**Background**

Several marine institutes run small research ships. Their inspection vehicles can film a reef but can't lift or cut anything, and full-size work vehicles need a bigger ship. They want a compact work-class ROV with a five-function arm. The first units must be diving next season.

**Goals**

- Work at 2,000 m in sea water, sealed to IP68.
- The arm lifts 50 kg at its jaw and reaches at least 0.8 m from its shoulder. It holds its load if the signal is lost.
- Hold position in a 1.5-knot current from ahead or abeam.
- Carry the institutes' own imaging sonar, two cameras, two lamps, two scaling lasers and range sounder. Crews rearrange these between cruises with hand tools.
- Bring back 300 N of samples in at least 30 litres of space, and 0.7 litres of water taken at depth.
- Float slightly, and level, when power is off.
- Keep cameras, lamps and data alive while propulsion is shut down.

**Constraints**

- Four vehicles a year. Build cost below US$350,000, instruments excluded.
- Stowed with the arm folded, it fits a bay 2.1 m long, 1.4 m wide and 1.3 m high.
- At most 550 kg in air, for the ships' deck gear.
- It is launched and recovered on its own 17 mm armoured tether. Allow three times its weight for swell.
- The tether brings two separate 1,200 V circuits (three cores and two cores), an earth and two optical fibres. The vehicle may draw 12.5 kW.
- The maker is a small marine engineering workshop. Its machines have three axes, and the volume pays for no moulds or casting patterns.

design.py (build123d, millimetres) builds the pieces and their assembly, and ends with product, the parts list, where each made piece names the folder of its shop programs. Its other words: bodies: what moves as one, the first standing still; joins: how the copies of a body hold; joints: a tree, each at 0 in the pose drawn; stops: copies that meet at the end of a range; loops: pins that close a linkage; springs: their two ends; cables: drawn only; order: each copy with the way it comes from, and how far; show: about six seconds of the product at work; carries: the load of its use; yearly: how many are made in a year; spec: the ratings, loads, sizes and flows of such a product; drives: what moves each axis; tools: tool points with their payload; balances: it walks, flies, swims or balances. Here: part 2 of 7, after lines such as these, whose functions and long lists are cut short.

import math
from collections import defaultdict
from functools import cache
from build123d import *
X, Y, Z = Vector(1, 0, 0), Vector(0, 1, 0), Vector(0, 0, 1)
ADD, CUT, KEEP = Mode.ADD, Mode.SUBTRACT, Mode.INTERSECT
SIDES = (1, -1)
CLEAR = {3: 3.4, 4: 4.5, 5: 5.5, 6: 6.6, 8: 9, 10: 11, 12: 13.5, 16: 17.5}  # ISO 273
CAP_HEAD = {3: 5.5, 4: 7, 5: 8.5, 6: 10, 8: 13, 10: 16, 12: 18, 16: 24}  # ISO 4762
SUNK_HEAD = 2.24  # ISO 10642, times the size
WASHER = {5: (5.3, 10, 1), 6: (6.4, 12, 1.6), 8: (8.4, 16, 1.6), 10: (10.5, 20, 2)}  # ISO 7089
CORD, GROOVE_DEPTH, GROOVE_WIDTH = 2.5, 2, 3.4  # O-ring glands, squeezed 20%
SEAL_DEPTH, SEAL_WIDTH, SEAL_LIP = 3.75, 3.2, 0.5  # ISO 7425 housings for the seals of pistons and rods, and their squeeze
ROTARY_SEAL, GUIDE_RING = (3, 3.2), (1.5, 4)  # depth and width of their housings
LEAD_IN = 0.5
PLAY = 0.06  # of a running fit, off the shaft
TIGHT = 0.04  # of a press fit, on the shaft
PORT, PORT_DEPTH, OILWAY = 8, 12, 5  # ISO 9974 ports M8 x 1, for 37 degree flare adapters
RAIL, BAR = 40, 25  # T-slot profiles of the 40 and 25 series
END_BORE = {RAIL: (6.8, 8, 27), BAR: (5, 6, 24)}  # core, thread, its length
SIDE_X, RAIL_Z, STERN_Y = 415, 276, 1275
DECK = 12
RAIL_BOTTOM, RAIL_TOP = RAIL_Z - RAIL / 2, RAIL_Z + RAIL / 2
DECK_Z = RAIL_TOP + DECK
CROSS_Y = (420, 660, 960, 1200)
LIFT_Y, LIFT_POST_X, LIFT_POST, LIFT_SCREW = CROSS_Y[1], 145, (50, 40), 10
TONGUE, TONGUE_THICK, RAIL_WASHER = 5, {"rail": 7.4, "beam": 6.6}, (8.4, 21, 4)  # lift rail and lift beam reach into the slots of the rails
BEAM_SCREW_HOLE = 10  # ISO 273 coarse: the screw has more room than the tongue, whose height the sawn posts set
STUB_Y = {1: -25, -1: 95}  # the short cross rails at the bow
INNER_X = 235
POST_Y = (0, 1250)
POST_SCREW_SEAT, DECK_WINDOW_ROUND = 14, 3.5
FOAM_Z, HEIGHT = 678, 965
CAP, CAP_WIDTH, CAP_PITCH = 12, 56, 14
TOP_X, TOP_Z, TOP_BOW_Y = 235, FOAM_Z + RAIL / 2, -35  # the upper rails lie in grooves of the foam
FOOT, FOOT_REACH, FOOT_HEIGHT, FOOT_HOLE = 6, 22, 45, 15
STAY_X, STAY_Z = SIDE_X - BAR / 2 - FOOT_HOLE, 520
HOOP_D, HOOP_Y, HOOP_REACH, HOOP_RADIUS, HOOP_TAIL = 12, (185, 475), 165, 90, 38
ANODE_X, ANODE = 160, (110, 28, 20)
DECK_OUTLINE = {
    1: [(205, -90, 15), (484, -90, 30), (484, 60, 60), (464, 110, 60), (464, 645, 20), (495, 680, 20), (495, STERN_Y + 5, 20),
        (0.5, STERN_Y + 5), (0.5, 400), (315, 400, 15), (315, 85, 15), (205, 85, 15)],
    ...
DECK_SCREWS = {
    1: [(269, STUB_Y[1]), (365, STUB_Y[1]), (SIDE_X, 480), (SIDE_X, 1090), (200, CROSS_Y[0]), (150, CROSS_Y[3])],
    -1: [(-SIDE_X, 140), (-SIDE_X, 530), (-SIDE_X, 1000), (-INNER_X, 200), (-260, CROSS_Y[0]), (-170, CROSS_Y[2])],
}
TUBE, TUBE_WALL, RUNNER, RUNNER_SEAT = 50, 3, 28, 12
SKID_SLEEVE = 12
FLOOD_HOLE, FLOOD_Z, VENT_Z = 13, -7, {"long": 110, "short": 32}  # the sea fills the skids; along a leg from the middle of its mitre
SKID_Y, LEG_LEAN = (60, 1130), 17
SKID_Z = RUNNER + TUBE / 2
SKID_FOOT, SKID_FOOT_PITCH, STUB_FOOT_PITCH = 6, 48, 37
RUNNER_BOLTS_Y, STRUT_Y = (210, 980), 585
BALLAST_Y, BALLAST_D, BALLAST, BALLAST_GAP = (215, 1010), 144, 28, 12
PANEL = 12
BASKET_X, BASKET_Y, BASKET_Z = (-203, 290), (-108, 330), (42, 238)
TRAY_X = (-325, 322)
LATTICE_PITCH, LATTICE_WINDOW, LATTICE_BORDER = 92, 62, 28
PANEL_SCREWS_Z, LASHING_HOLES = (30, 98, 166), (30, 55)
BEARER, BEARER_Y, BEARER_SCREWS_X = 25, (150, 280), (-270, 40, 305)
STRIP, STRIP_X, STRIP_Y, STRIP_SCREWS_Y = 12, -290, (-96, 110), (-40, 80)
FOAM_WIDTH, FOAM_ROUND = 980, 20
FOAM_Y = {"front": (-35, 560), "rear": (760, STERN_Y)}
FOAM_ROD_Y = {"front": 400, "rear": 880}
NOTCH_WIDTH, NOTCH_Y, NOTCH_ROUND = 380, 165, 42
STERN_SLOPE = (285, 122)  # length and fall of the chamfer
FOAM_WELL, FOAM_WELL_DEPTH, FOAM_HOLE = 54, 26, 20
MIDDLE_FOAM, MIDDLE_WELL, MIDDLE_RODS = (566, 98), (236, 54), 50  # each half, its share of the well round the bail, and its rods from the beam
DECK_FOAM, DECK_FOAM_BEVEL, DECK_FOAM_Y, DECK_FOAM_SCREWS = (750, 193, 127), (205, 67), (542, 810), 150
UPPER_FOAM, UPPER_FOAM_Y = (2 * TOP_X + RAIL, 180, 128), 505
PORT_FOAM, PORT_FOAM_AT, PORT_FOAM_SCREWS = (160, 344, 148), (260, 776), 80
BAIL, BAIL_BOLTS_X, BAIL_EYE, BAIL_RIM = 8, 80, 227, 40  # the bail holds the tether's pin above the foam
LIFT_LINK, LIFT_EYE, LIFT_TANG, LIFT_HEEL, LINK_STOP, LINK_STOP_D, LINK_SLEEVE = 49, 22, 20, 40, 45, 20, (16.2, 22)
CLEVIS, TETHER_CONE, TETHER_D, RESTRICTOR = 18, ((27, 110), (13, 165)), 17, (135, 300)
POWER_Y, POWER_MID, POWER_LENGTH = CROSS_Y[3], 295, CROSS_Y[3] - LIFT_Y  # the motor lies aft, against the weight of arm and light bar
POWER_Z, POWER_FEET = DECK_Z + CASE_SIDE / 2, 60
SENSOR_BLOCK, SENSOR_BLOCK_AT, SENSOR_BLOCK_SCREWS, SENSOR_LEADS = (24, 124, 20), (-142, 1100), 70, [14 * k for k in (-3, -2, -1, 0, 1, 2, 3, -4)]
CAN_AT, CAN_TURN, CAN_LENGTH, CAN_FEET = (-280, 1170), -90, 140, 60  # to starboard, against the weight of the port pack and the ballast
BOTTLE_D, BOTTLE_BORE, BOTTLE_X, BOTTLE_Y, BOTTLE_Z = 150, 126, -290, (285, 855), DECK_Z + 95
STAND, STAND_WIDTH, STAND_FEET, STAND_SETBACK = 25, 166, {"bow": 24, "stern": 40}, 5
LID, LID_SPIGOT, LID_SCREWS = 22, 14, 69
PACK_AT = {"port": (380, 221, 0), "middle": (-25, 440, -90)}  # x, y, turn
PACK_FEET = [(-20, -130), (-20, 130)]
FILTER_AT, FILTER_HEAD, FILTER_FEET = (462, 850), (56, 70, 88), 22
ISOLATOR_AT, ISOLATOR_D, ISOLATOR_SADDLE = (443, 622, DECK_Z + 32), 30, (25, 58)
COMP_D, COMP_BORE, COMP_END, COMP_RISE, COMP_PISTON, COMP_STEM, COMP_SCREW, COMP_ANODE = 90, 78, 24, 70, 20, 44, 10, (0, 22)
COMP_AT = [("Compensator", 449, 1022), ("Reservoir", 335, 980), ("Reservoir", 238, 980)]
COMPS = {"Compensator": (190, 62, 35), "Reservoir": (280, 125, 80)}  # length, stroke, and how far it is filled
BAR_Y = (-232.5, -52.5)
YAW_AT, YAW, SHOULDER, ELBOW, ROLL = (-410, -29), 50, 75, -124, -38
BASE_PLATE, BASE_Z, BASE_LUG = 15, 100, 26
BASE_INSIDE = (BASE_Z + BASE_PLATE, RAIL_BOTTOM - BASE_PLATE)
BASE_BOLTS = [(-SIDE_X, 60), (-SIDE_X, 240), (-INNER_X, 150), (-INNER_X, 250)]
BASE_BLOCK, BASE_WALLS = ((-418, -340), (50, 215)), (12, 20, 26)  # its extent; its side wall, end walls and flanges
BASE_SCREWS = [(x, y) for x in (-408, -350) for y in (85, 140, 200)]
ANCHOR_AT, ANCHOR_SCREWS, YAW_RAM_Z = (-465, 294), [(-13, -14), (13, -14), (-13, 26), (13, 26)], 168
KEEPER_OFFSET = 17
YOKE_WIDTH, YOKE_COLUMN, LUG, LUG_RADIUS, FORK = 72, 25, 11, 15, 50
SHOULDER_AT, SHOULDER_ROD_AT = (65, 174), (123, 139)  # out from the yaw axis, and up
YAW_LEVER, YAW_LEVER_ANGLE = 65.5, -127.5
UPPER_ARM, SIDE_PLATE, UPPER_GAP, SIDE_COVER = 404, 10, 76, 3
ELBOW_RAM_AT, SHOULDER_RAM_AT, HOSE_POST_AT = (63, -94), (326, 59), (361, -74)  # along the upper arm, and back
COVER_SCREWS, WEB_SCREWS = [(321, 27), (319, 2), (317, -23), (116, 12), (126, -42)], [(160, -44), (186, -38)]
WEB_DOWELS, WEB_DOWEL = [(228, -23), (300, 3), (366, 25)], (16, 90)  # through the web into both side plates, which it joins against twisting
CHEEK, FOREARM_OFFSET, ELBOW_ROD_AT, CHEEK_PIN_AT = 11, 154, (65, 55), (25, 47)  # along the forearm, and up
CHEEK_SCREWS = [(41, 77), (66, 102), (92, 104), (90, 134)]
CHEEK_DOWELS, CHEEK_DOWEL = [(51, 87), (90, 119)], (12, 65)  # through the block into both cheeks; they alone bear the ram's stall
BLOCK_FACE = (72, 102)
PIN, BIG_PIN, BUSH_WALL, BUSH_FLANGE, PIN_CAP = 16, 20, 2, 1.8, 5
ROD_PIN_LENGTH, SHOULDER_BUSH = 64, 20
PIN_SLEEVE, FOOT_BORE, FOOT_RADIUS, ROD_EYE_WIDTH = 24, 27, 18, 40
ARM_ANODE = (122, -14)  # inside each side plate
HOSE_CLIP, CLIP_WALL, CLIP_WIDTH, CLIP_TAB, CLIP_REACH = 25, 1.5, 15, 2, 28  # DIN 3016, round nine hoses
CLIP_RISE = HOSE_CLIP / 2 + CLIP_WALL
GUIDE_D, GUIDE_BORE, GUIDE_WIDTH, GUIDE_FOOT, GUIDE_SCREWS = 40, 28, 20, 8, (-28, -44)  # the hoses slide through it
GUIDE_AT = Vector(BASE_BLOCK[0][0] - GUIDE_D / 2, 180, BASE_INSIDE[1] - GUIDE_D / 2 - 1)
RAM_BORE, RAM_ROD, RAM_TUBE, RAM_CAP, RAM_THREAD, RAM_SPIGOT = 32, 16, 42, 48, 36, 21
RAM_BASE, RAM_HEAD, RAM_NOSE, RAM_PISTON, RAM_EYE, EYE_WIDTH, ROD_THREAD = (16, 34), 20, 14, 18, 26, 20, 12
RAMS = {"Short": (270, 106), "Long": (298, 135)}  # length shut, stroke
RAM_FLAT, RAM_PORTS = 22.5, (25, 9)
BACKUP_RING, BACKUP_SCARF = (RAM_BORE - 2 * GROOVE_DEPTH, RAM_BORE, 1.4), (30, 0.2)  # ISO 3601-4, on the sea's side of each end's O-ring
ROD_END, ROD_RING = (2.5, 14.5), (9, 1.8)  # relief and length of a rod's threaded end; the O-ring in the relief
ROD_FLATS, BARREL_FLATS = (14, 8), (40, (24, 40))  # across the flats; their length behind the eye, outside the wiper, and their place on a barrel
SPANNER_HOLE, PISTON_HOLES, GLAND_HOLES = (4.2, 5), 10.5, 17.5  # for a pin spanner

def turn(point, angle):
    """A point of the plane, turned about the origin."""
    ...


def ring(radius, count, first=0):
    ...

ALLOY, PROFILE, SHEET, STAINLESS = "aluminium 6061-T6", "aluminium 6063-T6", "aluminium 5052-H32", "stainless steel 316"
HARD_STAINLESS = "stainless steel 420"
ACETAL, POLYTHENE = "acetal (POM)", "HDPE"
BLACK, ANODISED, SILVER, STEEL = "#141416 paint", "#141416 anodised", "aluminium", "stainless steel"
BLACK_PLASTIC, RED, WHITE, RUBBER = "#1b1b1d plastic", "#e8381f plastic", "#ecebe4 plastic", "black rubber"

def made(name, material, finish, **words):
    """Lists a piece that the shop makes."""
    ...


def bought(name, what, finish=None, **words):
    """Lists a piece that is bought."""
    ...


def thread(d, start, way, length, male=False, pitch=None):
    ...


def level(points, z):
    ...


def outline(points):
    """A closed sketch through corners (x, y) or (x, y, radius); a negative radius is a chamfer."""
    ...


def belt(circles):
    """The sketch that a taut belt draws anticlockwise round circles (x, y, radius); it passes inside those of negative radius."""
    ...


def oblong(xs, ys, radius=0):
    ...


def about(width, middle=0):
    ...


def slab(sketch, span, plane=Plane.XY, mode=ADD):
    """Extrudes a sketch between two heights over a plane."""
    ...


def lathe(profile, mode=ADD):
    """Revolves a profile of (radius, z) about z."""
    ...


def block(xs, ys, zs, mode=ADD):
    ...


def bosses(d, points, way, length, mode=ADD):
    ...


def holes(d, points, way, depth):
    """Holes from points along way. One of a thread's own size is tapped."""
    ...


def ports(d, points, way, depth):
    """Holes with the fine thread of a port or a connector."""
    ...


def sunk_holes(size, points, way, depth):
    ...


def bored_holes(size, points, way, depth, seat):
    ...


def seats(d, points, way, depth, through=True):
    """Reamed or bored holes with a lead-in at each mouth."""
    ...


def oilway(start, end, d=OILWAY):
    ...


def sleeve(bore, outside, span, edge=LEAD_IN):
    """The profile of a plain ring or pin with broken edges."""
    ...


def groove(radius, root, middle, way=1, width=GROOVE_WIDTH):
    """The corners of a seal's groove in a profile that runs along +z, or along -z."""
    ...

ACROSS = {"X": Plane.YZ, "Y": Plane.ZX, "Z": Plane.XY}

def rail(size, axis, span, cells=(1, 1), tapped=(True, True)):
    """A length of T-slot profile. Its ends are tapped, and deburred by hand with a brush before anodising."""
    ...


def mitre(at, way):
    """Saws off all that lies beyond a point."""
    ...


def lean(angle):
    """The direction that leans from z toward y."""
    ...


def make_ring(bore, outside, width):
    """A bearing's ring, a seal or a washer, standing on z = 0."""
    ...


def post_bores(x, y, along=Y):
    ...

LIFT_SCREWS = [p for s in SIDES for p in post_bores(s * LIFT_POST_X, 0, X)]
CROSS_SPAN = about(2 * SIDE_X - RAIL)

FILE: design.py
def lift_bar(span, tongue):
    """A tongue at each end has room in a rail's slot. If the clamped joint slips, it bears on the lip before the screw meets its hole."""
    block(span, about(RAIL), about(RAIL))
    for end, way in zip(span, SIDES):
        block((end, end - way * TONGUE), about(RAIL), about(tongue))
        holes(CLEAR[8], [(end - way * TONGUE, 0, 0)], X * way, TONGUE)
        holes(8, [(end, 0, 0)], X * way, END_BORE[RAIL][2])
    holes(CLEAR[LIFT_SCREW], level(LIFT_SCREWS, RAIL / 2), -Z, RAIL)


@bought("Rail washer", "heavy washer DIN 7349 M8, A4", STEEL, material=STAINLESS)
def make_rail_washer():
    return make_ring(*RAIL_WASHER)


@made("Lift rail", ALLOY, SILVER)
def make_lift_rail():
    """Solid, as the whole vehicle hangs on it"""
    with BuildPart() as part:
        lift_bar(CROSS_SPAN, TONGUE_THICK["rail"])
        holes(CLEAR[8], [(s * POWER_FEET, 0, RAIL / 2) for s in SIDES], -Z, RAIL)
    return part.part


@made("Stub rail", PROFILE, SILVER)
def make_stub_rail():
    with BuildPart() as part:
        rail(RAIL, "X", (INNER_X - RAIL / 2, CROSS_SPAN[1]), tapped=(False, True))
        holes(CLEAR[8], [(INNER_X, -RAIL / 2, 0)], Y, RAIL)
    return part.part


@made("Inner rail", PROFILE, SILVER)
def make_inner_rail():
    with BuildPart() as part:
        rail(RAIL, "Y", (STUB_Y[-1] + RAIL / 2, CROSS_Y[0] - RAIL / 2))
        holes(CLEAR[10], [(0, y, RAIL / 2) for x, y in BASE_BOLTS if x == -INNER_X], -Z, RAIL)
    return part.part


@made("Post", PROFILE, SILVER)
def make_post():
    with BuildPart() as part:
        rail(BAR, "Z", (0, FOAM_Z - CAP - RAIL_TOP), (1, 2))
    return part.part


@made("Lift post", ALLOY, SILVER)
def make_lift_post():
    with BuildPart() as part:
        block(*map(about, LIFT_POST), (0, FOAM_Z - RAIL_TOP))
        for z, way in zip((0, FOAM_Z - RAIL_TOP), SIDES):
            holes(LIFT_SCREW, level(post_bores(0, 0, X), z), Z * way, 31)
    return part.part


@made("Top rail", PROFILE, SILVER)
def make_top_rail():
    with BuildPart() as part:
        rail(RAIL, "Y", (TOP_BOW_Y, STERN_Y), tapped=(False, False))
        holes(BEAM_SCREW_HOLE, [(-RAIL / 2, LIFT_Y, 0)], X, RAIL)
        holes(CLEAR[8], [(0, y, RAIL / 2) for y in (*FOAM_ROD_Y.values(), *about(2 * MIDDLE_RODS, LIFT_Y))], -Z, RAIL)
        holes(CLEAR[6], [(0, UPPER_FOAM_Y, RAIL / 2)], -Z, RAIL)
    return part.part


@made("Lift beam", STAINLESS, STEEL)
def make_lift_beam():
    with BuildPart() as part:
        lift_bar(about(2 * TOP_X - RAIL), TONGUE_THICK["beam"])
        holes(CLEAR[10], [(s * BAIL_BOLTS_X, -RAIL / 2, 0) for s in SIDES], Y, RAIL)
    return part.part


def cap_plate(tab):
    """Joins a post to its top rail. It is countersunk on both faces, and turned over for the other side."""
    inner, outer, half = TOP_X - 23, SIDE_X + 15, CAP_WIDTH / 2
    nose = [(inner, BAR_Y[1] - 12, 6), (TOP_X + 23, BAR_Y[1] - 12, 6), (TOP_X + 23, -half, 8)] if tab else [(inner, -half, 6)]
    slab(outline([*nose, (outer, -half, 6), (outer, half, 6), (inner, half, 6)]), about(CAP))
    holes(CLEAR[6], [(TOP_X, s * CAP_PITCH, CAP / 2) for s in SIDES], -Z, CAP)
    for face in SIDES:
        sunk_holes(6, level(post_bores(SIDE_X, 0), face * CAP / 2), -Z * face, CAP)


@made("Bow cap", ALLOY, ANODISED)
def make_bow_cap():
    with BuildPart() as part:
        cap_plate(True)
        holes(CLEAR[5], [(TOP_X, BAR_Y[1], CAP / 2)], -Z, CAP)
    return part.part


@made("Stern cap", ALLOY, ANODISED)
def make_stern_cap():
    with BuildPart() as part:
        cap_plate(False)
    return part.part


@made("Post foot", ALLOY, ANODISED)
def make_post_foot():
    with BuildPart() as part:
        slab(outline([(0, 0), (FOOT_REACH, 0), (FOOT_REACH, FOOT), (FOOT, FOOT), (FOOT, FOOT_HEIGHT), (0, FOOT_HEIGHT)]), about(2 * BAR), Plane.XZ)
        holes(CLEAR[5], [(FOOT_HOLE, 0, FOOT)], -Z, FOOT)
        holes(CLEAR[5], [(FOOT, s * BAR / 2, FOOT_HEIGHT - 12) for s in SIDES], -X, FOOT)
    return part.part


def pack_place(name):
    x, y, angle = PACK_AT[name]
    return Pos(x, y, DECK_Z) * Rot(0, 0, angle)


def pack_feet(name):
    return [tuple((pack_place(name) * Pos(p)).position)[:2] for p in PACK_FEET]


STAND_Y = (BOTTLE_Y[0] + STAND / 2, BOTTLE_Y[1] - LID - STAND_SETBACK - STAND / 2)
STAND_SCREWS = [(BOTTLE_X + s * feet, y) for feet, y in zip(STAND_FEET.values(), STAND_Y) for s in SIDES]
CAN_SCREWS = [(CAN_AT[0] + x, CAN_AT[1] + y) for s in SIDES for x, y in [turn((s * CAN_FEET, s * CAN_FEET), CAN_TURN)]]
PORT_FOAM_FEET = [(PORT_FOAM_AT[0], PORT_FOAM_AT[1] + s * PORT_FOAM_SCREWS) for s in SIDES]
SENSOR_BLOCK_FEET = [(SENSOR_BLOCK_AT[0], SENSOR_BLOCK_AT[1] + s * SENSOR_BLOCK_SCREWS) for s in SIDES]
FILTER_SCREWS = [(FILTER_AT[0], FILTER_AT[1] + s * FILTER_FEET) for s in SIDES]
COMP_SCREWS_Z = {kind: (COMP_SCREW, length - COMP_SCREW) for kind, (length, _, _) in COMPS.items()}


def deck(side):
    slab(outline(DECK_OUTLINE[side]), (0, DECK))
    for x, y, (width, length), gap in [(SIDE_X, y, (BAR, 2 * BAR), 1) for y in POST_Y] + [(LIFT_POST_X, LIFT_Y, LIFT_POST, 2)]:
        slab(oblong(about(width + 2 * gap, side * x), about(length + 2 * gap, y), DECK_WINDOW_ROUND), (0, DECK), mode=CUT)
    holes(CLEAR[6], level(DECK_SCREWS[side], DECK), -Z, DECK)
    holes(CLEAR[8], [(side * POWER_FEET, y, DECK) for y in (POWER_Y, LIFT_Y)], -Z, DECK)
    holes(CLEAR[8], [(x, y, DECK) for name in PACK_AT for x, y in pack_feet(name) if x * side > 0], -Z, DECK)
    holes(18, [(side * SIDE_X, STRUT_Y, DECK)], -Z, DECK)
    holes(5, [(side * STAY_X, 0, DECK)], -Z, DECK)
    holes(6, [(side * DECK_FOAM_SCREWS, y, DECK) for y in DECK_FOAM_Y], -Z, DECK)


@made("Port deck", POLYTHENE, RED, threads=[thread(6, (*at, DECK), -Z, DECK) for at in PORT_FOAM_FEET])
def make_port_deck():
    with BuildPart() as part:
        deck(1)
        compensators = [(x, y + z) for kind, x, y in COMP_AT for z in COMP_SCREWS_Z[kind]]
        holes(CLEAR[6], level([*FILTER_SCREWS, *compensators, (SIDE_X, ISOLATOR_AT[1])], DECK), -Z, DECK)
        holes(6, level(PORT_FOAM_FEET, DECK), -Z, DECK)
    return part.part


@made("Starboard deck", POLYTHENE, RED, threads=[thread(5, (-STAY_X, 0, DECK), -Z, DECK)])
def make_starboard_deck():
    with BuildPart() as part:
        deck(-1)
        holes(22, level(BASE_BOLTS, DECK), -Z, DECK)
        holes(CLEAR[8], level(CAN_SCREWS + STAND_SCREWS, DECK), -Z, DECK)
        holes(CLEAR[5], level(SENSOR_BLOCK_FEET, DECK), -Z, DECK)
    return part.part


@made("Hoop", STAINLESS, STEEL, threads=[thread(HOOP_D, (HOOP_TAIL, y, 0), -X, 70, True) for y in HOOP_Y])
def make_hoop():
    """A grab hoop on the starboard side."""
    with BuildPart() as part:
        with BuildLine():
            FilletPolyline((HOOP_TAIL, HOOP_Y[0]), (-HOOP_REACH, HOOP_Y[0]), (-HOOP_REACH, HOOP_Y[1]), (HOOP_TAIL, HOOP_Y[1]), radius=HOOP_RADIUS)
        with BuildSketch(Plane((HOOP_TAIL, HOOP_Y[0], 0), z_dir=X)):
            Circle(HOOP_D / 2)
        sweep()
    return part.part


@bought("Anode", "zinc bar anode 0.4 kg", "zinc", material="zinc")
def make_anode():
    with BuildPart() as part:
        slab(oblong(about(ANODE[0]), about(ANODE[1]), 8), (0, ANODE[2]))
        bored_holes(6, [(0, 0, ANODE[2])], -Z, ANODE[2], ANODE[2] - 10)
    return part.part


BAIL_BOLTS = [(BAIL_BOLTS_X, 0), (-BAIL_BOLTS_X, 0), (0, BAIL_EYE - LINK_STOP)]


@made("Lift bail", STAINLESS, STEEL)
def make_lift_bail():
    with BuildPart() as part:
        slab(belt([(-BAIL_BOLTS_X, 0, 20), (BAIL_BOLTS_X, 0, 20), (0, BAIL_EYE, BAIL_RIM)]), (0, BAIL))
        slab(belt([(-46, 32, 10), (46, 32, 10), (0, BAIL_EYE - 2 * LINK_STOP, 28)]), (0, BAIL), mode=CUT)
        holes(CLEAR[10], level(BAIL_BOLTS, 0), Z, BAIL)
        holes(CLEAR[16], [(0, BAIL_EYE, 0)], Z, BAIL)
    return part.part


@made("Link stop", STAINLESS, STEEL)
def make_link_stop():
    """Ties the two plates of the bail together, and ends the link's swing"""
    with BuildPart() as part:
        lathe(sleeve(CLEAR[10], LINK_STOP_D, about(RAIL)))
    return part.part


@made("Link sleeve", STAINLESS, STEEL)
def make_link_sleeve():
    """The bolt clamps it between the plates of the bail, and the link swings on it"""
    bore, outside = LINK_SLEEVE
    with BuildPart() as part:
        lathe(sleeve(bore, outside - 0.3, about(RAIL)))
    return part.part


@made("Lift link", STAINLESS, STEEL)
def make_lift_link():
    """Its two pins lie crosswise, so that the tether swings both ways"""
    half = [(LIFT_HEEL, -LIFT_EYE, 4), (LIFT_HEEL, -6, 8), (LIFT_TANG / 2, LIFT_EYE + 2, 8), (LIFT_TANG / 2, LIFT_LINK + LIFT_TANG, 0)]
    with BuildPart() as part:
        slab(outline(half + [(-x, *rest) for x, *rest in half[::-1]]), about(RAIL - 1), Plane.XZ)
        holes(LINK_SLEEVE[1], [(0, (1 - RAIL) / 2, 0)], Y, RAIL - 1)
        holes(CLEAR[16], [(-LIFT_TANG / 2, 0, LIFT_LINK)], X, LIFT_TANG)
    return part.part


@bought("Tether termination", "potted armour termination with clevis, 50 kN, three 3 kV cores for the motor, two for the instruments, earth and fibres", STEEL, grams=1900)
def make_tether_termination():
    (r, _), (_, nose) = TETHER_CONE
    with BuildPart() as part:
        slab(belt([(0, 0, CLEVIS), (0, 45, CLEVIS)]), about(RAIL), Plane.YZ)
        lathe([(0, 36), (r, 36, -3), *TETHER_CONE, (0, nose)])
        bosses(16, [(0, 0, 70)], X, 45)
        block(about(LIFT_TANG + 1), about(RAIL), (-CLEVIS, 30), CUT)
        holes(CLEAR[16], [(-RAIL / 2, 0, 0)], X, RAIL)
    return part.part


@bought("Bend restrictor", "polyurethane bend stiffener for a 17 mm tether", BLACK_PLASTIC, material="TPU")
def make_bend_restrictor():
    ((r, root), (tip, nose)), (start, end) = TETHER_CONE, RESTRICTOR
    seat = r + (tip - r) * (start - root) / (nose - root)
    with BuildPart() as part:
        lathe([(seat, start), (r - 2, start), (TETHER_D / 2 + 3, end), (TETHER_D / 2, end), (TETHER_D / 2, nose), (tip, nose)])
    return part.part


# ================================================================ foam


def foam_block(end):
    """Cuts the grooves for the top rails and the holes for the rods."""
    height = HEIGHT - FOAM_Z
    for side in SIDES:
        block(about(RAIL + 2, side * TOP_X), FOAM_Y[end], (0, RAIL), CUT)
    wells = [(s * TOP_X, FOAM_ROD_Y[end], height) for s in SIDES]
    holes(FOAM_WELL, wells, -Z, FOAM_WELL_DEPTH)
    holes(FOAM_HOLE, wells, -Z, height)


def foam_plan():
    """The corners of the front block, seen from above."""
    (bow, aft), half, notch, edge = FOAM_Y["front"], FOAM_WIDTH / 2, NOTCH_WIDTH / 2, FOAM_ROUND + 4
    port = [(notch, NOTCH_Y, NOTCH_ROUND), (notch, bow, edge), (half, bow, edge), (half, aft, edge)]
    return port + [(-x, y, r) for x, y, r in port[::-1]]


def foam_side():
    """The corners of the rear block, seen from the side."""
    (bow, aft), height, edge = FOAM_Y["rear"], HEIGHT - FOAM_Z, FOAM_ROUND + 4
    return [(bow, 0, edge), (aft, 0, edge), (aft, height - STERN_SLOPE[1], edge), (aft - STERN_SLOPE[0], height, 2 * edge), (bow, height, edge)]


@made("Front foam", "foam", "#f4701e paint")
def make_front_foam():
    with BuildPart() as part:
        slab(outline(foam_plan()), (0, HEIGHT - FOAM_Z))
        fillet(part.edges().group_by(Axis.Z)[0] + part.edges().group_by(Axis.Z)[-1], FOAM_ROUND)
        foam_block("front")
    return part.part


@made("Rear foam", "foam", "#f4701e paint")
def make_rear_foam():
    with BuildPart() as part:
        slab(outline(foam_side()), about(FOAM_WIDTH), Plane.YZ)
        fillet(part.edges().group_by(Axis.X)[0] + part.edges().group_by(Axis.X)[-1], FOAM_ROUND)
        foam_block("rear")
    return part.part


@made("Middle foam", "foam", "#f4701e paint")
def make_middle_foam():
    """Two halves lie on the top rails, round the tether"""
    (width, depth), (well, reach), height = MIDDLE_FOAM, MIDDLE_WELL, HEIGHT - FOAM_WELL_DEPTH - FOAM_Z
    with BuildPart() as part:
        block(about(width), (CAP_HEAD[LIFT_SCREW] / 2 + 1, depth), (RAIL, height))
        block(about(well), (0, reach), (RAIL, height), CUT)
        holes(FOAM_HOLE, [(s * TOP_X, MIDDLE_RODS, height) for s in SIDES], -Z, height - RAIL)
    return part.part


def deck_foam_section():
    """As (z, x): it thins toward the side rails."""
    (width, _, height), (run, rise) = DECK_FOAM, DECK_FOAM_BEVEL
    half = [(0, width / 2), (rise - height, width / 2), (-height, width / 2 - run)]
    return half + [(z, -x) for z, x in half[::-1]]


@made("Deck foam", "foam", BLACK)
def make_deck_foam():
    """Lies under the deck between two cross rails; the wide holes let a key reach the screws of valve pack and bottle"""
    _, length, height = DECK_FOAM
    with BuildPart() as part:
        slab(outline(deck_foam_section()), about(length), Plane.ZX)
        holes(CLEAR[6], [(s * DECK_FOAM_SCREWS, 0, 0) for s in SIDES], -Z, height)
        for at, screws in zip(DECK_FOAM_Y, (pack_feet("middle"), STAND_SCREWS[2:])):
            holes(FOAM_HOLE, [(x, y - at, 0) for x, y in screws], -Z, height)
    return part.part


def trim_foam(size, screws):
    """A plain block on z = 0."""
    width, length, height = size
    block(about(width), about(length), (0, height))
    holes(CLEAR[6], level(screws, height), -Z, height)


@made("Upper foam", "foam", BLACK)
def make_upper_foam():
    """Hangs under the top rails"""
    with BuildPart() as part:
        trim_foam(UPPER_FOAM, [(s * TOP_X, 0) for s in SIDES])
    return part.part


@made("Port foam", "foam", BLACK)
def make_port_foam():
    """Stands on the deck beside the pump"""
    with BuildPart() as part:
        trim_foam(PORT_FOAM, [(0, s * PORT_FOAM_SCREWS) for s in SIDES])
    return part.part


@made("Foam washer", STAINLESS, STEEL)
def make_foam_washer():
    with BuildPart() as part:
        lathe(sleeve(CLEAR[8], FOAM_WELL - 4, (0, 4), 0))
    return part.part


# ================================================================ skids, ballast, basket
MITRE = (90 - LEG_LEAN) / 2
SKID_ENDS = tuple(y + s * TUBE / 2 * math.tan(math.radians(MITRE)) for y, s in zip(SKID_Y, SIDES))  # where the centre lines meet
LEG_TOPS = {"long": RAIL_BOTTOM - SKID_FOOT, "short": BASE_Z - SKID_FOOT}

SKID_BOLTS = [([(0, y, -TUBE / 2) for y in (*RUNNER_BOLTS_Y, STRUT_Y)], Z), ([(-TUBE / 2, y, BASKET_Z[0] + BEARER / 2 - SKID_Z) for y in BEARER_Y], X)]


def leg_length(kind):
    return (LEG_TOPS[kind] - SKID_Z) / math.cos(math.radians(LEG_LEAN))


def leg_top_y(end, kind):
    return SKID_ENDS[end] + (2 * end - 1) * leg_length(kind) * math.sin(math.radians(LEG_LEAN))


def box_tube(axis, span):
    slab(oblong(about(TUBE), about(TUBE), TUBE_WALL), span, ACROSS[axis])
    slab(oblong(about(TUBE - 2 * TUBE_WALL), about(TUBE - 2 * TUBE_WALL)), span, ACROSS[axis], CUT)


@made("Skid tube", ALLOY, SILVER)
def make_skid_tube():
    with BuildPart() as part:
        box_tube("Y", (SKID_Y[0] - 10, SKID_Y[1] + 10))
        mitre((0, SKID_ENDS[0], 0), lean(-90 + MITRE))
        mitre((0, SKID_ENDS[1], 0), lean(90 - MITRE))
        for mouths, way in SKID_BOLTS:
            holes(SKID_SLEEVE + 0.1, mouths, way, TUBE)
    return part.part


@made("Skid sleeve", ALLOY, SILVER)
def make_skid_sleeve():
    """Keeps a bolt from crushing the tube"""
    with BuildPart() as part:
        lathe(sleeve(CLEAR[8], SKID_SLEEVE, (0, TUBE), 0))
    return part.part


def skid_leg(kind):
    box_tube("Z", (-TUBE, leg_length(kind) + TUBE))
    mitre((0, 0, 0), lean(180 - MITRE))
    mitre((0, 0, leg_length(kind)), lean(LEG_LEAN))
    holes(FLOOD_HOLE, [(0, -TUBE / 2, FLOOD_Z)], Y, TUBE_WALL)


@made("Skid leg", ALLOY, SILVER)
def make_skid_leg():
    with BuildPart() as part:
        skid_leg("long")
        holes(FLOOD_HOLE, [(0, TUBE / 2, VENT_Z["long"])], -Y, TUBE_WALL)
    return part.part


@made("Short leg", ALLOY, SILVER)
def make_short_leg():
    """Ends under the arm's base."""
    with BuildPart() as part:
        skid_leg("short")
        holes(FLOOD_HOLE, [(0, -TUBE / 2, VENT_Z["short"])], Y, TUBE_WALL)  # lets the air out
    return part.part


@made("Skid foot", ALLOY, SILVER)
def make_skid_foot():
    with BuildPart() as part:
        slab(oblong(about(TUBE + 12), about(2 * SKID_FOOT_PITCH + 22), 8), (0, SKID_FOOT))
        holes(CLEAR[6], [(0, s * SKID_FOOT_PITCH, 0) for s in SIDES], Z, SKID_FOOT)
        holes(FLOOD_HOLE, [(0, 0, 0)], Z, SKID_FOOT)  # the leg's air leaves by the slot of the rail
    return part.part


@made("Short foot", ALLOY, SILVER)
def make_short_foot():
    with BuildPart() as part:
        slab(oblong(about(2 * STUB_FOOT_PITCH + 20), about(TUBE + 14), 8), (0, SKID_FOOT))
        holes(CLEAR[6], [(s * STUB_FOOT_PITCH, 0, 0) for s in SIDES], Z, SKID_FOOT)
    return part.part


@made("Skid strut", PROFILE, SILVER)
def make_skid_strut():
    with BuildPart() as part:
        rail(RAIL, "Z", (RUNNER + TUBE, RAIL_BOTTOM))
    return part.part


@made("Runner", POLYTHENE, BLACK_PLASTIC)
def make_runner():
    with BuildPart() as part:
        slab(outline([(SKID_Y[0] - 4, RUNNER), (SKID_Y[0] - 4, 0, -16), (SKID_Y[1] + 4, 0, -16), (SKID_Y[1] + 4, RUNNER)]), about(TUBE), Plane.YZ)
        for d, depth in ((CLEAR[8], RUNNER), (WASHER[8][1] + 1, RUNNER_SEAT)):
            holes(d, [(0, y, 0) for y in (*RUNNER_BOLTS_Y, STRUT_Y)], Z, depth)
    return part.part


@bought("Ballast disc", "lead trim weight 5 kg, coated", "#2a2a2e paint", grams=5000)
def make_ballast_disc():
    with BuildPart() as part:
        lathe([(5.5, 0), (BALLAST_D / 2, 0, 4), (BALLAST_D / 2, BALLAST, 4), (5.5, BALLAST)])
    return part.part


@made("Ballast spacer", ACETAL, BLACK_PLASTIC)
def make_ballast_spacer():
    with BuildPart() as part:
        lathe(sleeve(CLEAR[10], RAIL, (0, BALLAST_GAP)))
    return part.part


BASKET_HEIGHT, BASKET_WIDTH = BASKET_Z[1] - BASKET_Z[0], BASKET_X[1] - BASKET_X[0]
BASKET_SIDE_Y = (BASKET_Y[0] + PANEL, BASKET_Y[1] - PANEL)
BASKET_SIDES_X = (BASKET_X[0] + PANEL / 2, BASKET_X[1] - PANEL / 2)
FLOOR_SCREWS_Y = (-50, 215)

def lattice_panel(span, foot):
    """A panel with diamond windows, which keep a border."""
    slab(oblong(span, (0, BASKET_HEIGHT)), about(PANEL))
    middle, half = (sum(span) / 2, (BASKET_HEIGHT + foot - LATTICE_BORDER) / 2), LATTICE_PITCH / 2
    with BuildSketch() as windows:
        with Locations(*[(middle[0] + i * half, middle[1] + j * half) for i in range(-6, 7) for j in (-1, 0, 1)
                         if (i + j) % 2 and abs(i * half) < (span[1] - span[0]) / 2 - LATTICE_BORDER]):
            RegularPolygon(LATTICE_WINDOW / 2, 4)
        add(oblong((span[0] + LATTICE_BORDER, span[1] - LATTICE_BORDER), (foot, BASKET_HEIGHT - LATTICE_BORDER)), mode=KEEP)
        fillet(windows.vertices(), 3.5)
    slab(windows.sketch, about(PANEL), mode=CUT)


@made("Basket end", POLYTHENE, RED)
def make_basket_end():
    with BuildPart() as part:
        lattice_panel(BASKET_X, LATTICE_BORDER)
        holes(CLEAR[5], [(x, z, PANEL / 2) for x in BASKET_SIDES_X for z in PANEL_SCREWS_Z], -Z, PANEL)
        holes(CLEAR[5], [(x + way * step, BASKET_HEIGHT - PANEL, PANEL / 2) for x, way in zip(BASKET_X, SIDES) for step in LASHING_HOLES], -Z, PANEL)
    return part.part


@made("Basket side", POLYTHENE, RED)
def make_basket_side():
    with BuildPart() as part:
        lattice_panel(BASKET_SIDE_Y, LATTICE_BORDER + 12)
        for y in BEARER_Y:
            slab(oblong(about(BEARER + 8, y), (-10, BEARER + 2), 3.5), about(PANEL), mode=CUT)
        for end, way in zip(BASKET_SIDE_Y, SIDES):
            holes(5, [(end, z, 0) for z in PANEL_SCREWS_Z], X * way, 18)
        holes(5, [(y, 0, 0) for y in FLOOR_SCREWS_Y], Y, 18)
    return part.part


@made("Basket floor", POLYTHENE, RED)
def make_basket_floor():
    with BuildPart() as part:
        slab(oblong(TRAY_X, (BASKET_Y[0] - 2, BASKET_Y[1] + 2), 4), (-PANEL, 0))
        holes(CLEAR[5], [(x, y, 0) for x in BASKET_SIDES_X for y in FLOOR_SCREWS_Y], -Z, PANEL)
        holes(CLEAR[6], [(x, y, 0) for x in BEARER_SCREWS_X[::2] for y in BEARER_Y], -Z, PANEL)
        holes(5, [(STRIP_X, y, 0) for y in STRIP_SCREWS_Y], -Z, PANEL)
        holes(16, [(x, y, 0) for x in range(-140, 230, 90) for y in (-30, 80, 215)], -Z, PANEL)  # drains
    return part.part


@made("Basket bearer", ALLOY, SILVER)
def make_basket_bearer():
    half = SIDE_X - TUBE / 2
    with BuildPart() as part:
        block((-half, half), about(BEARER), about(BEARER))
        for side in SIDES:
            holes(8, [(side * half, 0, 0)], -X * side, 26)
        holes(6, [(x, 0, -BEARER / 2) for x in BEARER_SCREWS_X[::2]], Z, BEARER)
    return part.part


@made("Basket strip", ACETAL, BLACK_PLASTIC)
def make_basket_strip():
    with BuildPart() as part:
        block(about(STRIP), STRIP_Y, (0, 8))
        holes(CLEAR[5], [(0, y, 8) for y in STRIP_SCREWS_Y], -Z, 8)
    return part.part


# ================================================================ arm: base and yoke
STUB_FOOT_SCREWS = [(-SIDE_X + s * STUB_FOOT_PITCH, leg_top_y(0, "short")) for s in SIDES]
ANCHOR_BOLTS = [(ANCHOR_AT[0] + x, ANCHOR_AT[1] + y) for x, y in ANCHOR_SCREWS]
YAW_KEEPER_AT = (YAW_AT[0], YAW_AT[1] + KEEPER_OFFSET + 2)
YAW_PIN_LENGTH = BASE_INSIDE[1] + 12 - BASE_Z
YOKE_Z = (BASE_INSIDE[0] + 2, BASE_INSIDE[1] - 2)
YAW_ROD_AT = turn((YAW_LEVER, 0), YAW_LEVER_ANGLE)


@made("Base top", ALLOY, ANODISED)
def make_base_top():
    with BuildPart() as part:
        slab(belt([(*YAW_AT, BASE_LUG), (-362, 26, -16), (-240, 120, 16), (-240, 256, 16), (-400, 322, 16), (-476, 322, 16), (-476, 262, 16), (-462, 190, -20)]),
             (0, BASE_PLATE))
        seats(BIG_PIN, [(*YAW_AT, 0)], Z, 12, through=False)
        holes(10, level(BASE_BOLTS, BASE_PLATE), -Z, BASE_PLATE)
        sunk_holes(8, level(ANCHOR_BOLTS + BASE_SCREWS, BASE_PLATE), -Z, BASE_PLATE)
    return part.part


@made("Base bottom", ALLOY, ANODISED)
def make_base_bottom():
    with BuildPart() as part:
        slab(belt([(*YAW_AT, BASE_LUG), (-346, 52, 8), (-346, 209, 8), (-416, 209, 8), (-450, 72, 14)]), (0, BASE_PLATE))
        seats(BIG_PIN, [(*YAW_AT, 0)], Z, BASE_PLATE)
        holes(6, level([*STUB_FOOT_SCREWS, YAW_KEEPER_AT], 0), Z, BASE_PLATE)
        sunk_holes(8, level(BASE_SCREWS, 0), Z, BASE_PLATE)
    return part.part


@made("Base block", ALLOY, ANODISED)
def make_base_block():
    """Carries the arm's moment from the bottom plate to the top one. It is pocketed from inboard."""
    (xs, ys), (side, end, flange) = BASE_BLOCK, BASE_WALLS
    with BuildPart() as part:
        block(xs, ys, BASE_INSIDE)
        slab(oblong((ys[0] + end, ys[1] - end), (BASE_INSIDE[0] + flange, BASE_INSIDE[1] - flange), 12), (xs[0] + side, xs[1]), Plane.YZ, CUT)
        for z, way in zip(BASE_INSIDE, SIDES):
            holes(8, level(BASE_SCREWS, z), Z * way, 20)
        holes(5, [GUIDE_AT + (GUIDE_D / 2, 0, z) for z in GUIDE_SCREWS], X, side)
    return part.part


@made("Hose guide", "PA12", BLACK_PLASTIC)
def make_hose_guide():
    """A fairlead with rounded mouths, along z; its flat lies at +x"""
    r, bore, half, foot = GUIDE_D / 2, GUIDE_BORE / 2, GUIDE_WIDTH / 2, GUIDE_SCREWS[1] - 8
    with BuildPart() as part:
        slab(outline([(r, foot), (r, r), (-r, r, r - 1), (-r, -r, r - 1), (r - GUIDE_FOOT, -r, 2), (r - GUIDE_FOOT, foot, 2)]), (-half, half))
        lathe([(0, -GUIDE_WIDTH), (r - 1, -half), (bore, -half, 4), (bore, half, 4), (r - 1, half), (0, GUIDE_WIDTH)], CUT)
        holes(CLEAR[5], [(r, y, 0) for y in GUIDE_SCREWS], -X, GUIDE_FOOT)
    return part.part


@bought("Hose clip", "rubber-lined P-clip DIN 3016, 25 x 15, A4", RUBBER, material=STAINLESS)
def make_hose_clip():
    with BuildPart() as part:
        bosses(2 * CLIP_RISE, [(0, 0, -CLIP_WIDTH / 2)], Z, CLIP_WIDTH)
        block((0, CLIP_REACH + 8), (-CLIP_RISE, CLIP_TAB - CLIP_RISE), about(CLIP_WIDTH))
        holes(HOSE_CLIP, [(0, 0, -CLIP_WIDTH / 2)], Z, CLIP_WIDTH)
        holes(CLEAR[6], [(CLIP_REACH, -CLIP_RISE, 0)], Y, CLIP_TAB)
    return part.part


@made("Ram anchor", ALLOY, ANODISED)
def make_ram_anchor():
    """Hangs under the top plate and holds the yaw ram's foot. Its origin is the middle of the ram's eye."""
    top, gap = BASE_INSIDE[1] - YAW_RAM_Z, EYE_WIDTH + 0.6
    with BuildPart() as part:
        block((-22, 22), (-23, 36), (-26, top))
        block((-22, 22), (-23, 19), about(gap), CUT)
        block((-22, 22), (-23, -15), (-26, 28), CUT)
        seats(PIN, [(0, 0, -26)], Z, ROD_PIN_LENGTH + 0.2, through=False)
        holes(6, [(0, KEEPER_OFFSET, -26)], Z, 15)
        holes(8, level(ANCHOR_SCREWS, top), -Z, 22)
    return part.part


@made("Yoke", ALLOY, ANODISED)
def make_yoke():
    """Its origin lies on the yaw axis at the floor; x points along the arm."""
    half = YOKE_WIDTH / 2
    with BuildPart() as part:
        slab(belt([(0, YOKE_Z[0], 0), (60, YOKE_Z[0], 0), (*SHOULDER_ROD_AT, LUG_RADIUS), (*SHOULDER_AT, 27), (24, YOKE_Z[1], 0), (0, YOKE_Z[1], 0)]),
             (-half, half), Plane.XZ)
        slab(outline([(-YOKE_COLUMN, -half, 20), (0, -half), (0, half), (-YOKE_COLUMN, half, 20)]), YOKE_Z)
        for side in SIDES:  # the fork for the yaw ram
            slab(belt([(*YAW_ROD_AT, LUG_RADIUS), (8, -half - 9, -9), (12, 8 - half, 8), (8 - YOKE_COLUMN, 15, 8), (-YOKE_COLUMN - 9, 13, -9)]),
                 about(LUG, YAW_RAM_Z + side * (FORK + LUG) / 2))
        block((SHOULDER_AT[0] + 26, 150), about(FORK), YOKE_Z, CUT)  # the fork for the shoulder ram
        seats(BIG_PIN + 2 * BUSH_WALL, [(0, 0, YOKE_Z[1])], -Z, YOKE_Z[1] - YOKE_Z[0])
        seats(PIN + 2 * BUSH_WALL, [(SHOULDER_AT[0], half, SHOULDER_AT[1])], -Y, YOKE_WIDTH)
        for side in SIDES:
            holes(24, [(SHOULDER_ROD_AT[0], side * half, SHOULDER_ROD_AT[1])], -Y * side, half - ROD_PIN_LENGTH / 2)
        seats(PIN, [(SHOULDER_ROD_AT[0], -ROD_PIN_LENGTH / 2, SHOULDER_ROD_AT[1])], Y, ROD_PIN_LENGTH)
        seats(PIN, [(*YAW_ROD_AT, YAW_RAM_Z - half)], Z, YOKE_WIDTH)
    return part.part


# ================================================================ arm: pins, caps, bushes
UPPER_WIDTH = UPPER_GAP + 2 * SIDE_PLATE


def pin(d, length, tapped=0):
    lathe(sleeve(0, d - 0.04, about(length), 0.8))
    for end in SIDES if tapped else ():
        holes(tapped, [(0, 0, end * length / 2)], -Z * end, min(18, length / 2))


def pin_cap(d, screw, thick=PIN_CAP):
    lathe([(CLEAR[screw] / 2, 0), (d / 2, 0, -0.3), (d / 2, thick, -1), (SUNK_HEAD * screw / 2, thick),
           (CLEAR[screw] / 2, thick - (SUNK_HEAD * screw - CLEAR[screw]) / 2)])


def flanged_bush(d, length):
    bore, seat = d / 2 + PLAY / 2, d / 2 + BUSH_WALL + TIGHT / 2
    lathe([(bore, -length, -0.3), (seat, -length, -LEAD_IN), (seat, 0), (d / 2 + 6, 0), (d / 2 + 6, BUSH_FLANGE), (bore, BUSH_FLANGE, -0.3)])


@made("Long pin", HARD_STAINLESS, STEEL)
def make_long_pin():
    with BuildPart() as part:
        pin(PIN, UPPER_WIDTH, 6)
    return part.part


@made("Short pin", HARD_STAINLESS, STEEL)
def make_short_pin():
    with BuildPart() as part:
        pin(PIN, YOKE_WIDTH, 6)
    return part.part


@made("Rod pin", HARD_STAINLESS, STEEL)
def make_rod_pin():
    with BuildPart() as part:
        pin(PIN, ROD_PIN_LENGTH, 6)
    return part.part


@made("Elbow pin", HARD_STAINLESS, STEEL)
def make_elbow_pin():
    with BuildPart() as part:
        pin(BIG_PIN, UPPER_WIDTH, 8)
    return part.part


@made("Yaw pin", HARD_STAINLESS, STEEL)
def make_yaw_pin():
    with BuildPart() as part:
        pin(BIG_PIN, YAW_PIN_LENGTH - 0.2)
    return part.part


@made("Pin cap", STAINLESS, STEEL)
def make_pin_cap():
    with BuildPart() as part:
        pin_cap(23, 6)
    return part.part


@made("Elbow cap", STAINLESS, STEEL)
def make_elbow_cap():
    with BuildPart() as part:
        pin_cap(34, 8, 6)
    return part.part


@made("Large bush", "phosphor bronze", "bronze")
def make_large_bush():
    with BuildPart() as part:
        flanged_bush(BIG_PIN, CHEEK)
    return part.part


@made("Small bush", "phosphor bronze", "bronze")
def make_small_bush():
    with BuildPart() as part:
        flanged_bush(PIN, SHOULDER_BUSH)
    return part.part


@made("Eye bush", "phosphor bronze", "bronze")
def make_eye_bush():
    with BuildPart() as part:
        lathe(sleeve(PIN + PLAY, PIN + 2 * BUSH_WALL + TIGHT, about(ROD_EYE_WIDTH), 0.4))
    return part.part


@made("Foot bush", "phosphor bronze", "bronze")
def make_foot_bush():
    with BuildPart() as part:
        lathe(sleeve(PIN_SLEEVE + PLAY, FOOT_BORE + TIGHT, about(EYE_WIDTH), 0.4))
    return part.part


@made("Anchor bush", "phosphor bronze", "bronze")
def make_anchor_bush():
    with BuildPart() as part:
        lathe(sleeve(PIN + PLAY, FOOT_BORE + TIGHT, about(EYE_WIDTH), 0.4))
    return part.part


@made("Pin sleeve", HARD_STAINLESS, STEEL)
def make_pin_sleeve():
    """Carries a ram's foot across the gap between the side plates, so that the pin in it takes only shear"""
    with BuildPart() as part:
        lathe(sleeve(PIN + 0.02, PIN_SLEEVE - 0.02, about(UPPER_GAP - 0.2)))
    return part.part


def spacer(length, bore=PIN):
    lathe(sleeve(bore + 0.2, bore + 6, (0, length)))


@made("Short spacer", STAINLESS, STEEL)
def make_short_spacer():
    with BuildPart() as part:
        spacer((FORK - ROD_EYE_WIDTH) / 2 - 0.2)
    return part.part


@made("Long spacer", ACETAL, BLACK_PLASTIC)
def make_long_spacer():
    with BuildPart() as part:
        spacer((UPPER_GAP - EYE_WIDTH) / 2 - 0.2, PIN_SLEEVE)
    return part.part


@made("Cheek spacer", ACETAL, BLACK_PLASTIC)
def make_cheek_spacer():
    with BuildPart() as part:
        spacer(FORK)
    return part.part


# ================================================================ arm: rams, along z from the foot's pin, which lies along y
RAM_FLOOR = RAM_BASE[1] + RAM_SPIGOT
RAM_GROOVE, RAM_GROOVE_WIDTH = RAM_SPIGOT - 4, GROOVE_WIDTH + BACKUP_RING[2]
RAM_SEAL, RAM_BACKUP = RAM_GROOVE + BACKUP_RING[2] / 2, RAM_GROOVE - RAM_GROOVE_WIDTH / 2
ROD_GUIDE_Z, ROD_SEAL_Z = RAM_HEAD - 2.5, RAM_HEAD + 3.5


def spanner_flats(across, span):
    for side in SIDES:
        block((side * across / 2, side * across), about(across), span, CUT)


def barrel_length(kind):
    return 2 * RAM_SPIGOT + RAM_PISTON + RAMS[kind][1]


def rod_length(kind):
    return RAMS[kind][0] - RAM_EYE - RAM_FLOOR - RAM_PISTON


def spigot_profile():
    """From the barrel's end inward: relief, thread M36 x 1.5, seal."""
    r, land = RAM_THREAD / 2, RAM_BORE / 2 - PLAY / 2
    return [(r - 1.2, 0), (r - 1.2, 2.5), (r, 2.5), (r, 11.5, -1), (land, 11.5),
            *groove(land, RAM_BORE / 2 - GROOVE_DEPTH, RAM_GROOVE, 1, RAM_GROOVE_WIDTH), (land, RAM_SPIGOT, -LEAD_IN)]


def ram_foot_profile():
    return [(0, -FOOT_RADIUS), (FOOT_RADIUS + 3, -FOOT_RADIUS), (FOOT_RADIUS + 3, RAM_BASE[0]), (RAM_CAP / 2, RAM_BASE[0], -2), (RAM_CAP / 2, RAM_BASE[1], -1),
            *[(r, RAM_BASE[1] + z, *edge) for r, z, *edge in spigot_profile()], (0, RAM_FLOOR)]


def ram_gland_profile():
    bore, top = RAM_ROD / 2 + 0.1, RAM_HEAD + RAM_NOSE
    return [(10, -RAM_SPIGOT), *[(r, -z, *edge) for r, z, *edge in spigot_profile()[::-1]], (RAM_CAP / 2, 0, -1), (RAM_CAP / 2, RAM_HEAD, -3),
            (14, RAM_HEAD), (14, top, -1), (11, top, -0.3), (11, top - 4), (bore, top - 4),
            *groove(bore, RAM_ROD / 2 + SEAL_DEPTH, ROD_SEAL_Z, -1, SEAL_WIDTH), *groove(bore, RAM_ROD / 2 + GUIDE_RING[0], ROD_GUIDE_Z, -1, GUIDE_RING[1]),
            (bore, 14), (10, 14)]


def ram_port(z, floor):
    holes(16, [(RAM_CAP / 2, 0, z)], -X, RAM_CAP / 2 - RAM_FLAT)
    ports(PORT, [(RAM_FLAT, 0, z)], -X, RAM_FLAT - floor)


@made("Ram foot", STAINLESS, STEEL, threads=[thread(RAM_THREAD, (0, 0, RAM_BASE[1] + 2.5), Z, 9, True, 1.5)])
def make_ram_foot():
    with BuildPart() as part:
        lathe(ram_foot_profile())
        block((-30, 30), (-30, 30), (-FOOT_RADIUS, RAM_BASE[0]), CUT)
        slab(belt([(0, 0, FOOT_RADIUS), (FOOT_RADIUS, RAM_BASE[0], 0), (-FOOT_RADIUS, RAM_BASE[0], 0)]), about(EYE_WIDTH), Plane.XZ)
        seats(FOOT_BORE, [(0, -EYE_WIDTH / 2, 0)], Y, EYE_WIDTH)
        ram_port(RAM_PORTS[0], RAM_FLAT - PORT_DEPTH)
        oilway((RAM_FLAT, 0, RAM_PORTS[0]), (-1, 0, RAM_PORTS[0]))
        holes(6.5, [(0, 0, RAM_FLOOR)], -Z, RAM_FLOOR - RAM_PORTS[0] + 3)
    return part.part


@made("Ram gland", STAINLESS, STEEL, threads=[thread(RAM_THREAD, (0, 0, -2.5), -Z, 9, True, 1.5)])
def make_ram_gland():
    with BuildPart() as part:
        lathe(ram_gland_profile())
        ram_port(RAM_PORTS[1], 5)
        holes(SPANNER_HOLE[0], level(ring(GLAND_HOLES, 2, 90), RAM_HEAD), -Z, SPANNER_HOLE[1])
    return part.part


def back_up_ring(bore, outside, width):
    angle, gap = BACKUP_SCARF
    lathe(sleeve(bore, outside, (0, width), 0))
    with Locations(Pos(outside / 2, 0, width / 2) * Rot(angle, 0, 0)):
        Box(outside / 2, outside / 2, gap, mode=CUT)


@bought("Back-up ring", "PTFE back-up ring {}x{}x{}, scarf cut".format(*BACKUP_RING), WHITE, material="PTFE", flexible=True)
def make_back_up_ring():
    with BuildPart() as part:
        back_up_ring(*BACKUP_RING)
    return part.part


def barrel(kind):
    length, r = barrel_length(kind), RAM_THREAD / 2
    mouth = [(r, 0), (r, 10), (r + 0.2, 10), (r + 0.2, 12.5), (RAM_BORE / 2, 12.5, -1.2)]
    lathe([(RAM_TUBE / 2, 0, -0.3), (RAM_TUBE / 2, length, -0.3), *[(r, length - z, *edge) for r, z, *edge in mouth], *mouth[::-1]])
    spanner_flats(*BARREL_FLATS)


def barrel_threads(kind):
    return [thread(RAM_THREAD, (0, 0, 0), Z, 10, pitch=1.5), thread(RAM_THREAD, (0, 0, barrel_length(kind)), -Z, 10, pitch=1.5)]


def ram_rod(kind):
    (relief, tip), r = ROD_END, ROD_THREAD / 2
    end = [(r - 1.3, 0), (r - 1.3, relief), (r, relief), (r, tip, -1), (0, tip)]
    lathe([*[(r, -z, *edge) for r, z, *edge in end[::-1]], (RAM_ROD / 2, 0, -0.5), (RAM_ROD / 2, rod_length(kind), -1),
           *[(r, rod_length(kind) + z, *edge) for r, z, *edge in end]])
    spanner_flats(ROD_FLATS[0], (rod_length(kind) - ROD_FLATS[1], rod_length(kind)))


def rod_threads(kind):
    relief, tip = ROD_END
    return [thread(ROD_THREAD, (0, 0, -relief), -Z, tip - relief, True), thread(ROD_THREAD, (0, 0, rod_length(kind) + relief), Z, tip - relief, True)]


@made("Short barrel", STAINLESS, STEEL, threads=barrel_threads("Short"))
def make_short_barrel():
    with BuildPart() as part:
        barrel("Short")
    return part.part


@made("Long barrel", STAINLESS, STEEL, threads=barrel_threads("Long"))
def make_long_barrel():
    with BuildPart() as part:
        barrel("Long")
    return part.part


@made("Short rod", HARD_STAINLESS, "chrome", threads=rod_threads("Short"))
def make_short_rod():
    with BuildPart() as part:
        ram_rod("Short")
    return part.part


@made("Long rod", HARD_STAINLESS, "chrome", threads=rod_threads("Long"))
def make_long_rod():
    with BuildPart() as part:
        ram_rod("Long")
    return part.part


@made("Ram piston", "phosphor bronze", "bronze", threads=[thread(ROD_THREAD, (0, 0, 0), Z, RAM_PISTON - ROD_END[0])])
def make_ram_piston():
    """Bronze, so that its lands serve as the wear ring. The O-ring on the rod seals in the mouth of its thread."""
    r = RAM_BORE / 2 - PLAY
    with BuildPart() as part:
        lathe([(ROD_THREAD / 2, 0), (r, 0, -LEAD_IN), *groove(r, RAM_BORE / 2 - SEAL_DEPTH, RAM_PISTON / 2, 1, SEAL_WIDTH), (r, RAM_PISTON, -LEAD_IN),
               (ROD_THREAD / 2, RAM_PISTON, -0.4)])
        holes(ROD_THREAD + 0.2, [(0, 0, RAM_PISTON)], -Z, ROD_END[0])
        holes(SPANNER_HOLE[0], level(ring(PISTON_HOLES, 2), 0), Z, SPANNER_HOLE[1])
    return part.part


@made("Rod eye", STAINLESS, STEEL, threads=[thread(ROD_THREAD, (0, 0, -RAM_EYE), Z, RAM_EYE - PIN / 2 - BUSH_WALL)])
def make_rod_eye():
    with BuildPart() as part:
        slab(belt([(0, 0, LUG_RADIUS), (-10, -RAM_EYE, 0), (10, -RAM_EYE, 0)]), about(ROD_EYE_WIDTH), Plane.XZ)
        seats(PIN + 2 * BUSH_WALL, [(0, -ROD_EYE_WIDTH / 2, 0)], Y, ROD_EYE_WIDTH)
        holes(ROD_THREAD, [(0, 0, -RAM_EYE)], Z, RAM_EYE - PIN / 2 + 1)
    return part.part


# ================================================================ arm: upper arm, along x from the shoulder


def break_edges(part, size=1):
    """Chamfers the outline of both faces of a plate."""
    faces = part.faces().sort_by(Axis.Z)
    chamfer(faces[0].outer_wire().edges() + faces[-1].outer_wire().edges(), size)


def side_plate(part, side):
    """Its outside faces along side x z."""
    slab(belt([(0, 0, 28), (*ELBOW_RAM_AT, 18), (150, -118, -56), (312, -62, -24), (*HOSE_POST_AT, 15), (390, -46, -14), (UPPER_ARM, 0, 26),
               (*SHOULDER_RAM_AT, 17), (70, 124, -100)]), about(SIDE_PLATE))
    break_edges(part)
    top = SIDE_PLATE / 2
    seats(PIN, level([(0, 0), ELBOW_RAM_AT, SHOULDER_RAM_AT], top), -Z, SIDE_PLATE)
    seats(BIG_PIN, [(UPPER_ARM, 0, top)], -Z, SIDE_PLATE)
    seats(WEB_DOWEL[0] + 0.02, level(WEB_DOWELS, -side * top), Z * side, (WEB_DOWEL[1] - UPPER_GAP) / 2 + 0.5, through=False)
    holes(4, level(COVER_SCREWS, top), -Z, SIDE_PLATE)
    holes(CLEAR[5], level(WEB_SCREWS, top), -Z, SIDE_PLATE)
    holes(6, [(*HOSE_POST_AT, top)], -Z, SIDE_PLATE)
    holes(5, [(*ARM_ANODE, top)], -Z, SIDE_PLATE)


@made("Side plate", ALLOY, ANODISED)
def make_side_plate():
    with BuildPart() as part:
        side_plate(part, 1)
    return part.part


@made("Inner side plate", ALLOY, ANODISED)
def make_inner_side_plate():
    with BuildPart() as part:
        side_plate(part, -1)
    return part.part


@made("Side cover", SHEET, ANODISED)
def make_side_cover():
    with BuildPart() as part:
        slab(outline([(104, 25, 8), (120, -60, 8), (326, -34, 6), (331, 38, 6), (298, 54, 12)]), about(SIDE_COVER))
        holes(CLEAR[4], level(COVER_SCREWS, SIDE_COVER / 2), -Z, SIDE_COVER)
        holes(CLEAR[5], level(WEB_SCREWS, SIDE_COVER / 2), -Z, SIDE_COVER)
    return part.part


@made("Arm web", ALLOY, ANODISED)
def make_arm_web():
    """Fills the room between the two rams and the forearm, and carries the twist of a side load on the claw. Its hollow clears the elbow ram's port."""
    with BuildPart() as part:
        slab(belt([(*WEB_SCREWS[0], 6), (230, -28, 8), (274, -42, -30), (358, -2, 10), (372, 26, 10), (357, 46, 7), (312, 48, -23),
                   (184, -31, 6)]), about(UPPER_GAP))
        seats(WEB_DOWEL[0] - 0.02, level(WEB_DOWELS, UPPER_GAP / 2), -Z, UPPER_GAP)
        for side in SIDES:
            holes(5, level(WEB_SCREWS, side * UPPER_GAP / 2), -Z * side, 16)
    return part.part


@bought("Web dowel", "hardened stainless dowel {}x{}, ISO 8734 C1".format(*WEB_DOWEL), STEEL, material=HARD_STAINLESS)
def make_web_dowel():
    with BuildPart() as part:
        lathe(sleeve(0, WEB_DOWEL[0], about(WEB_DOWEL[1]), 0.6))
    return part.part


# ================================================================ arm: forearm, along x from the elbow


def cheek(side):
    """Lies between z = 0, its inside, and side x CHEEK."""
    inside, outside = 0, side * CHEEK
    slab(belt([(0, 0, 24), (*ELBOW_ROD_AT, 19), (BLOCK_FACE[1] - 10, 98, 10), (BLOCK_FACE[1] - 8, 166, 8), (92, 104, 68)]), sorted((inside, outside)))
    seats(BIG_PIN + 2 * BUSH_WALL, [(0, 0, outside)], -Z * side, CHEEK)
    seats(PIN, [(*CHEEK_PIN_AT, outside)], -Z * side, CHEEK)
    seats(PIN, [(*ELBOW_ROD_AT, inside)], Z * side, (ROD_PIN_LENGTH - FORK) / 2 + 0.1, through=False)
    bored_holes(5, level(CHEEK_SCREWS, outside), -Z * side, CHEEK, 5)
    seats(CHEEK_DOWEL[0] + 0.02, level(CHEEK_DOWELS, inside), Z * side, (CHEEK_DOWEL[1] - FORK) / 2 + 0.5, through=False)


@made("Outer cheek", ALLOY, ANODISED)
def make_outer_cheek():
    with BuildPart() as part:
        cheek(1)
    return part.part


@made("Inner cheek", ALLOY, ANODISED)
def make_inner_cheek():
    with BuildPart() as part:
        cheek(-1)
    return part.part
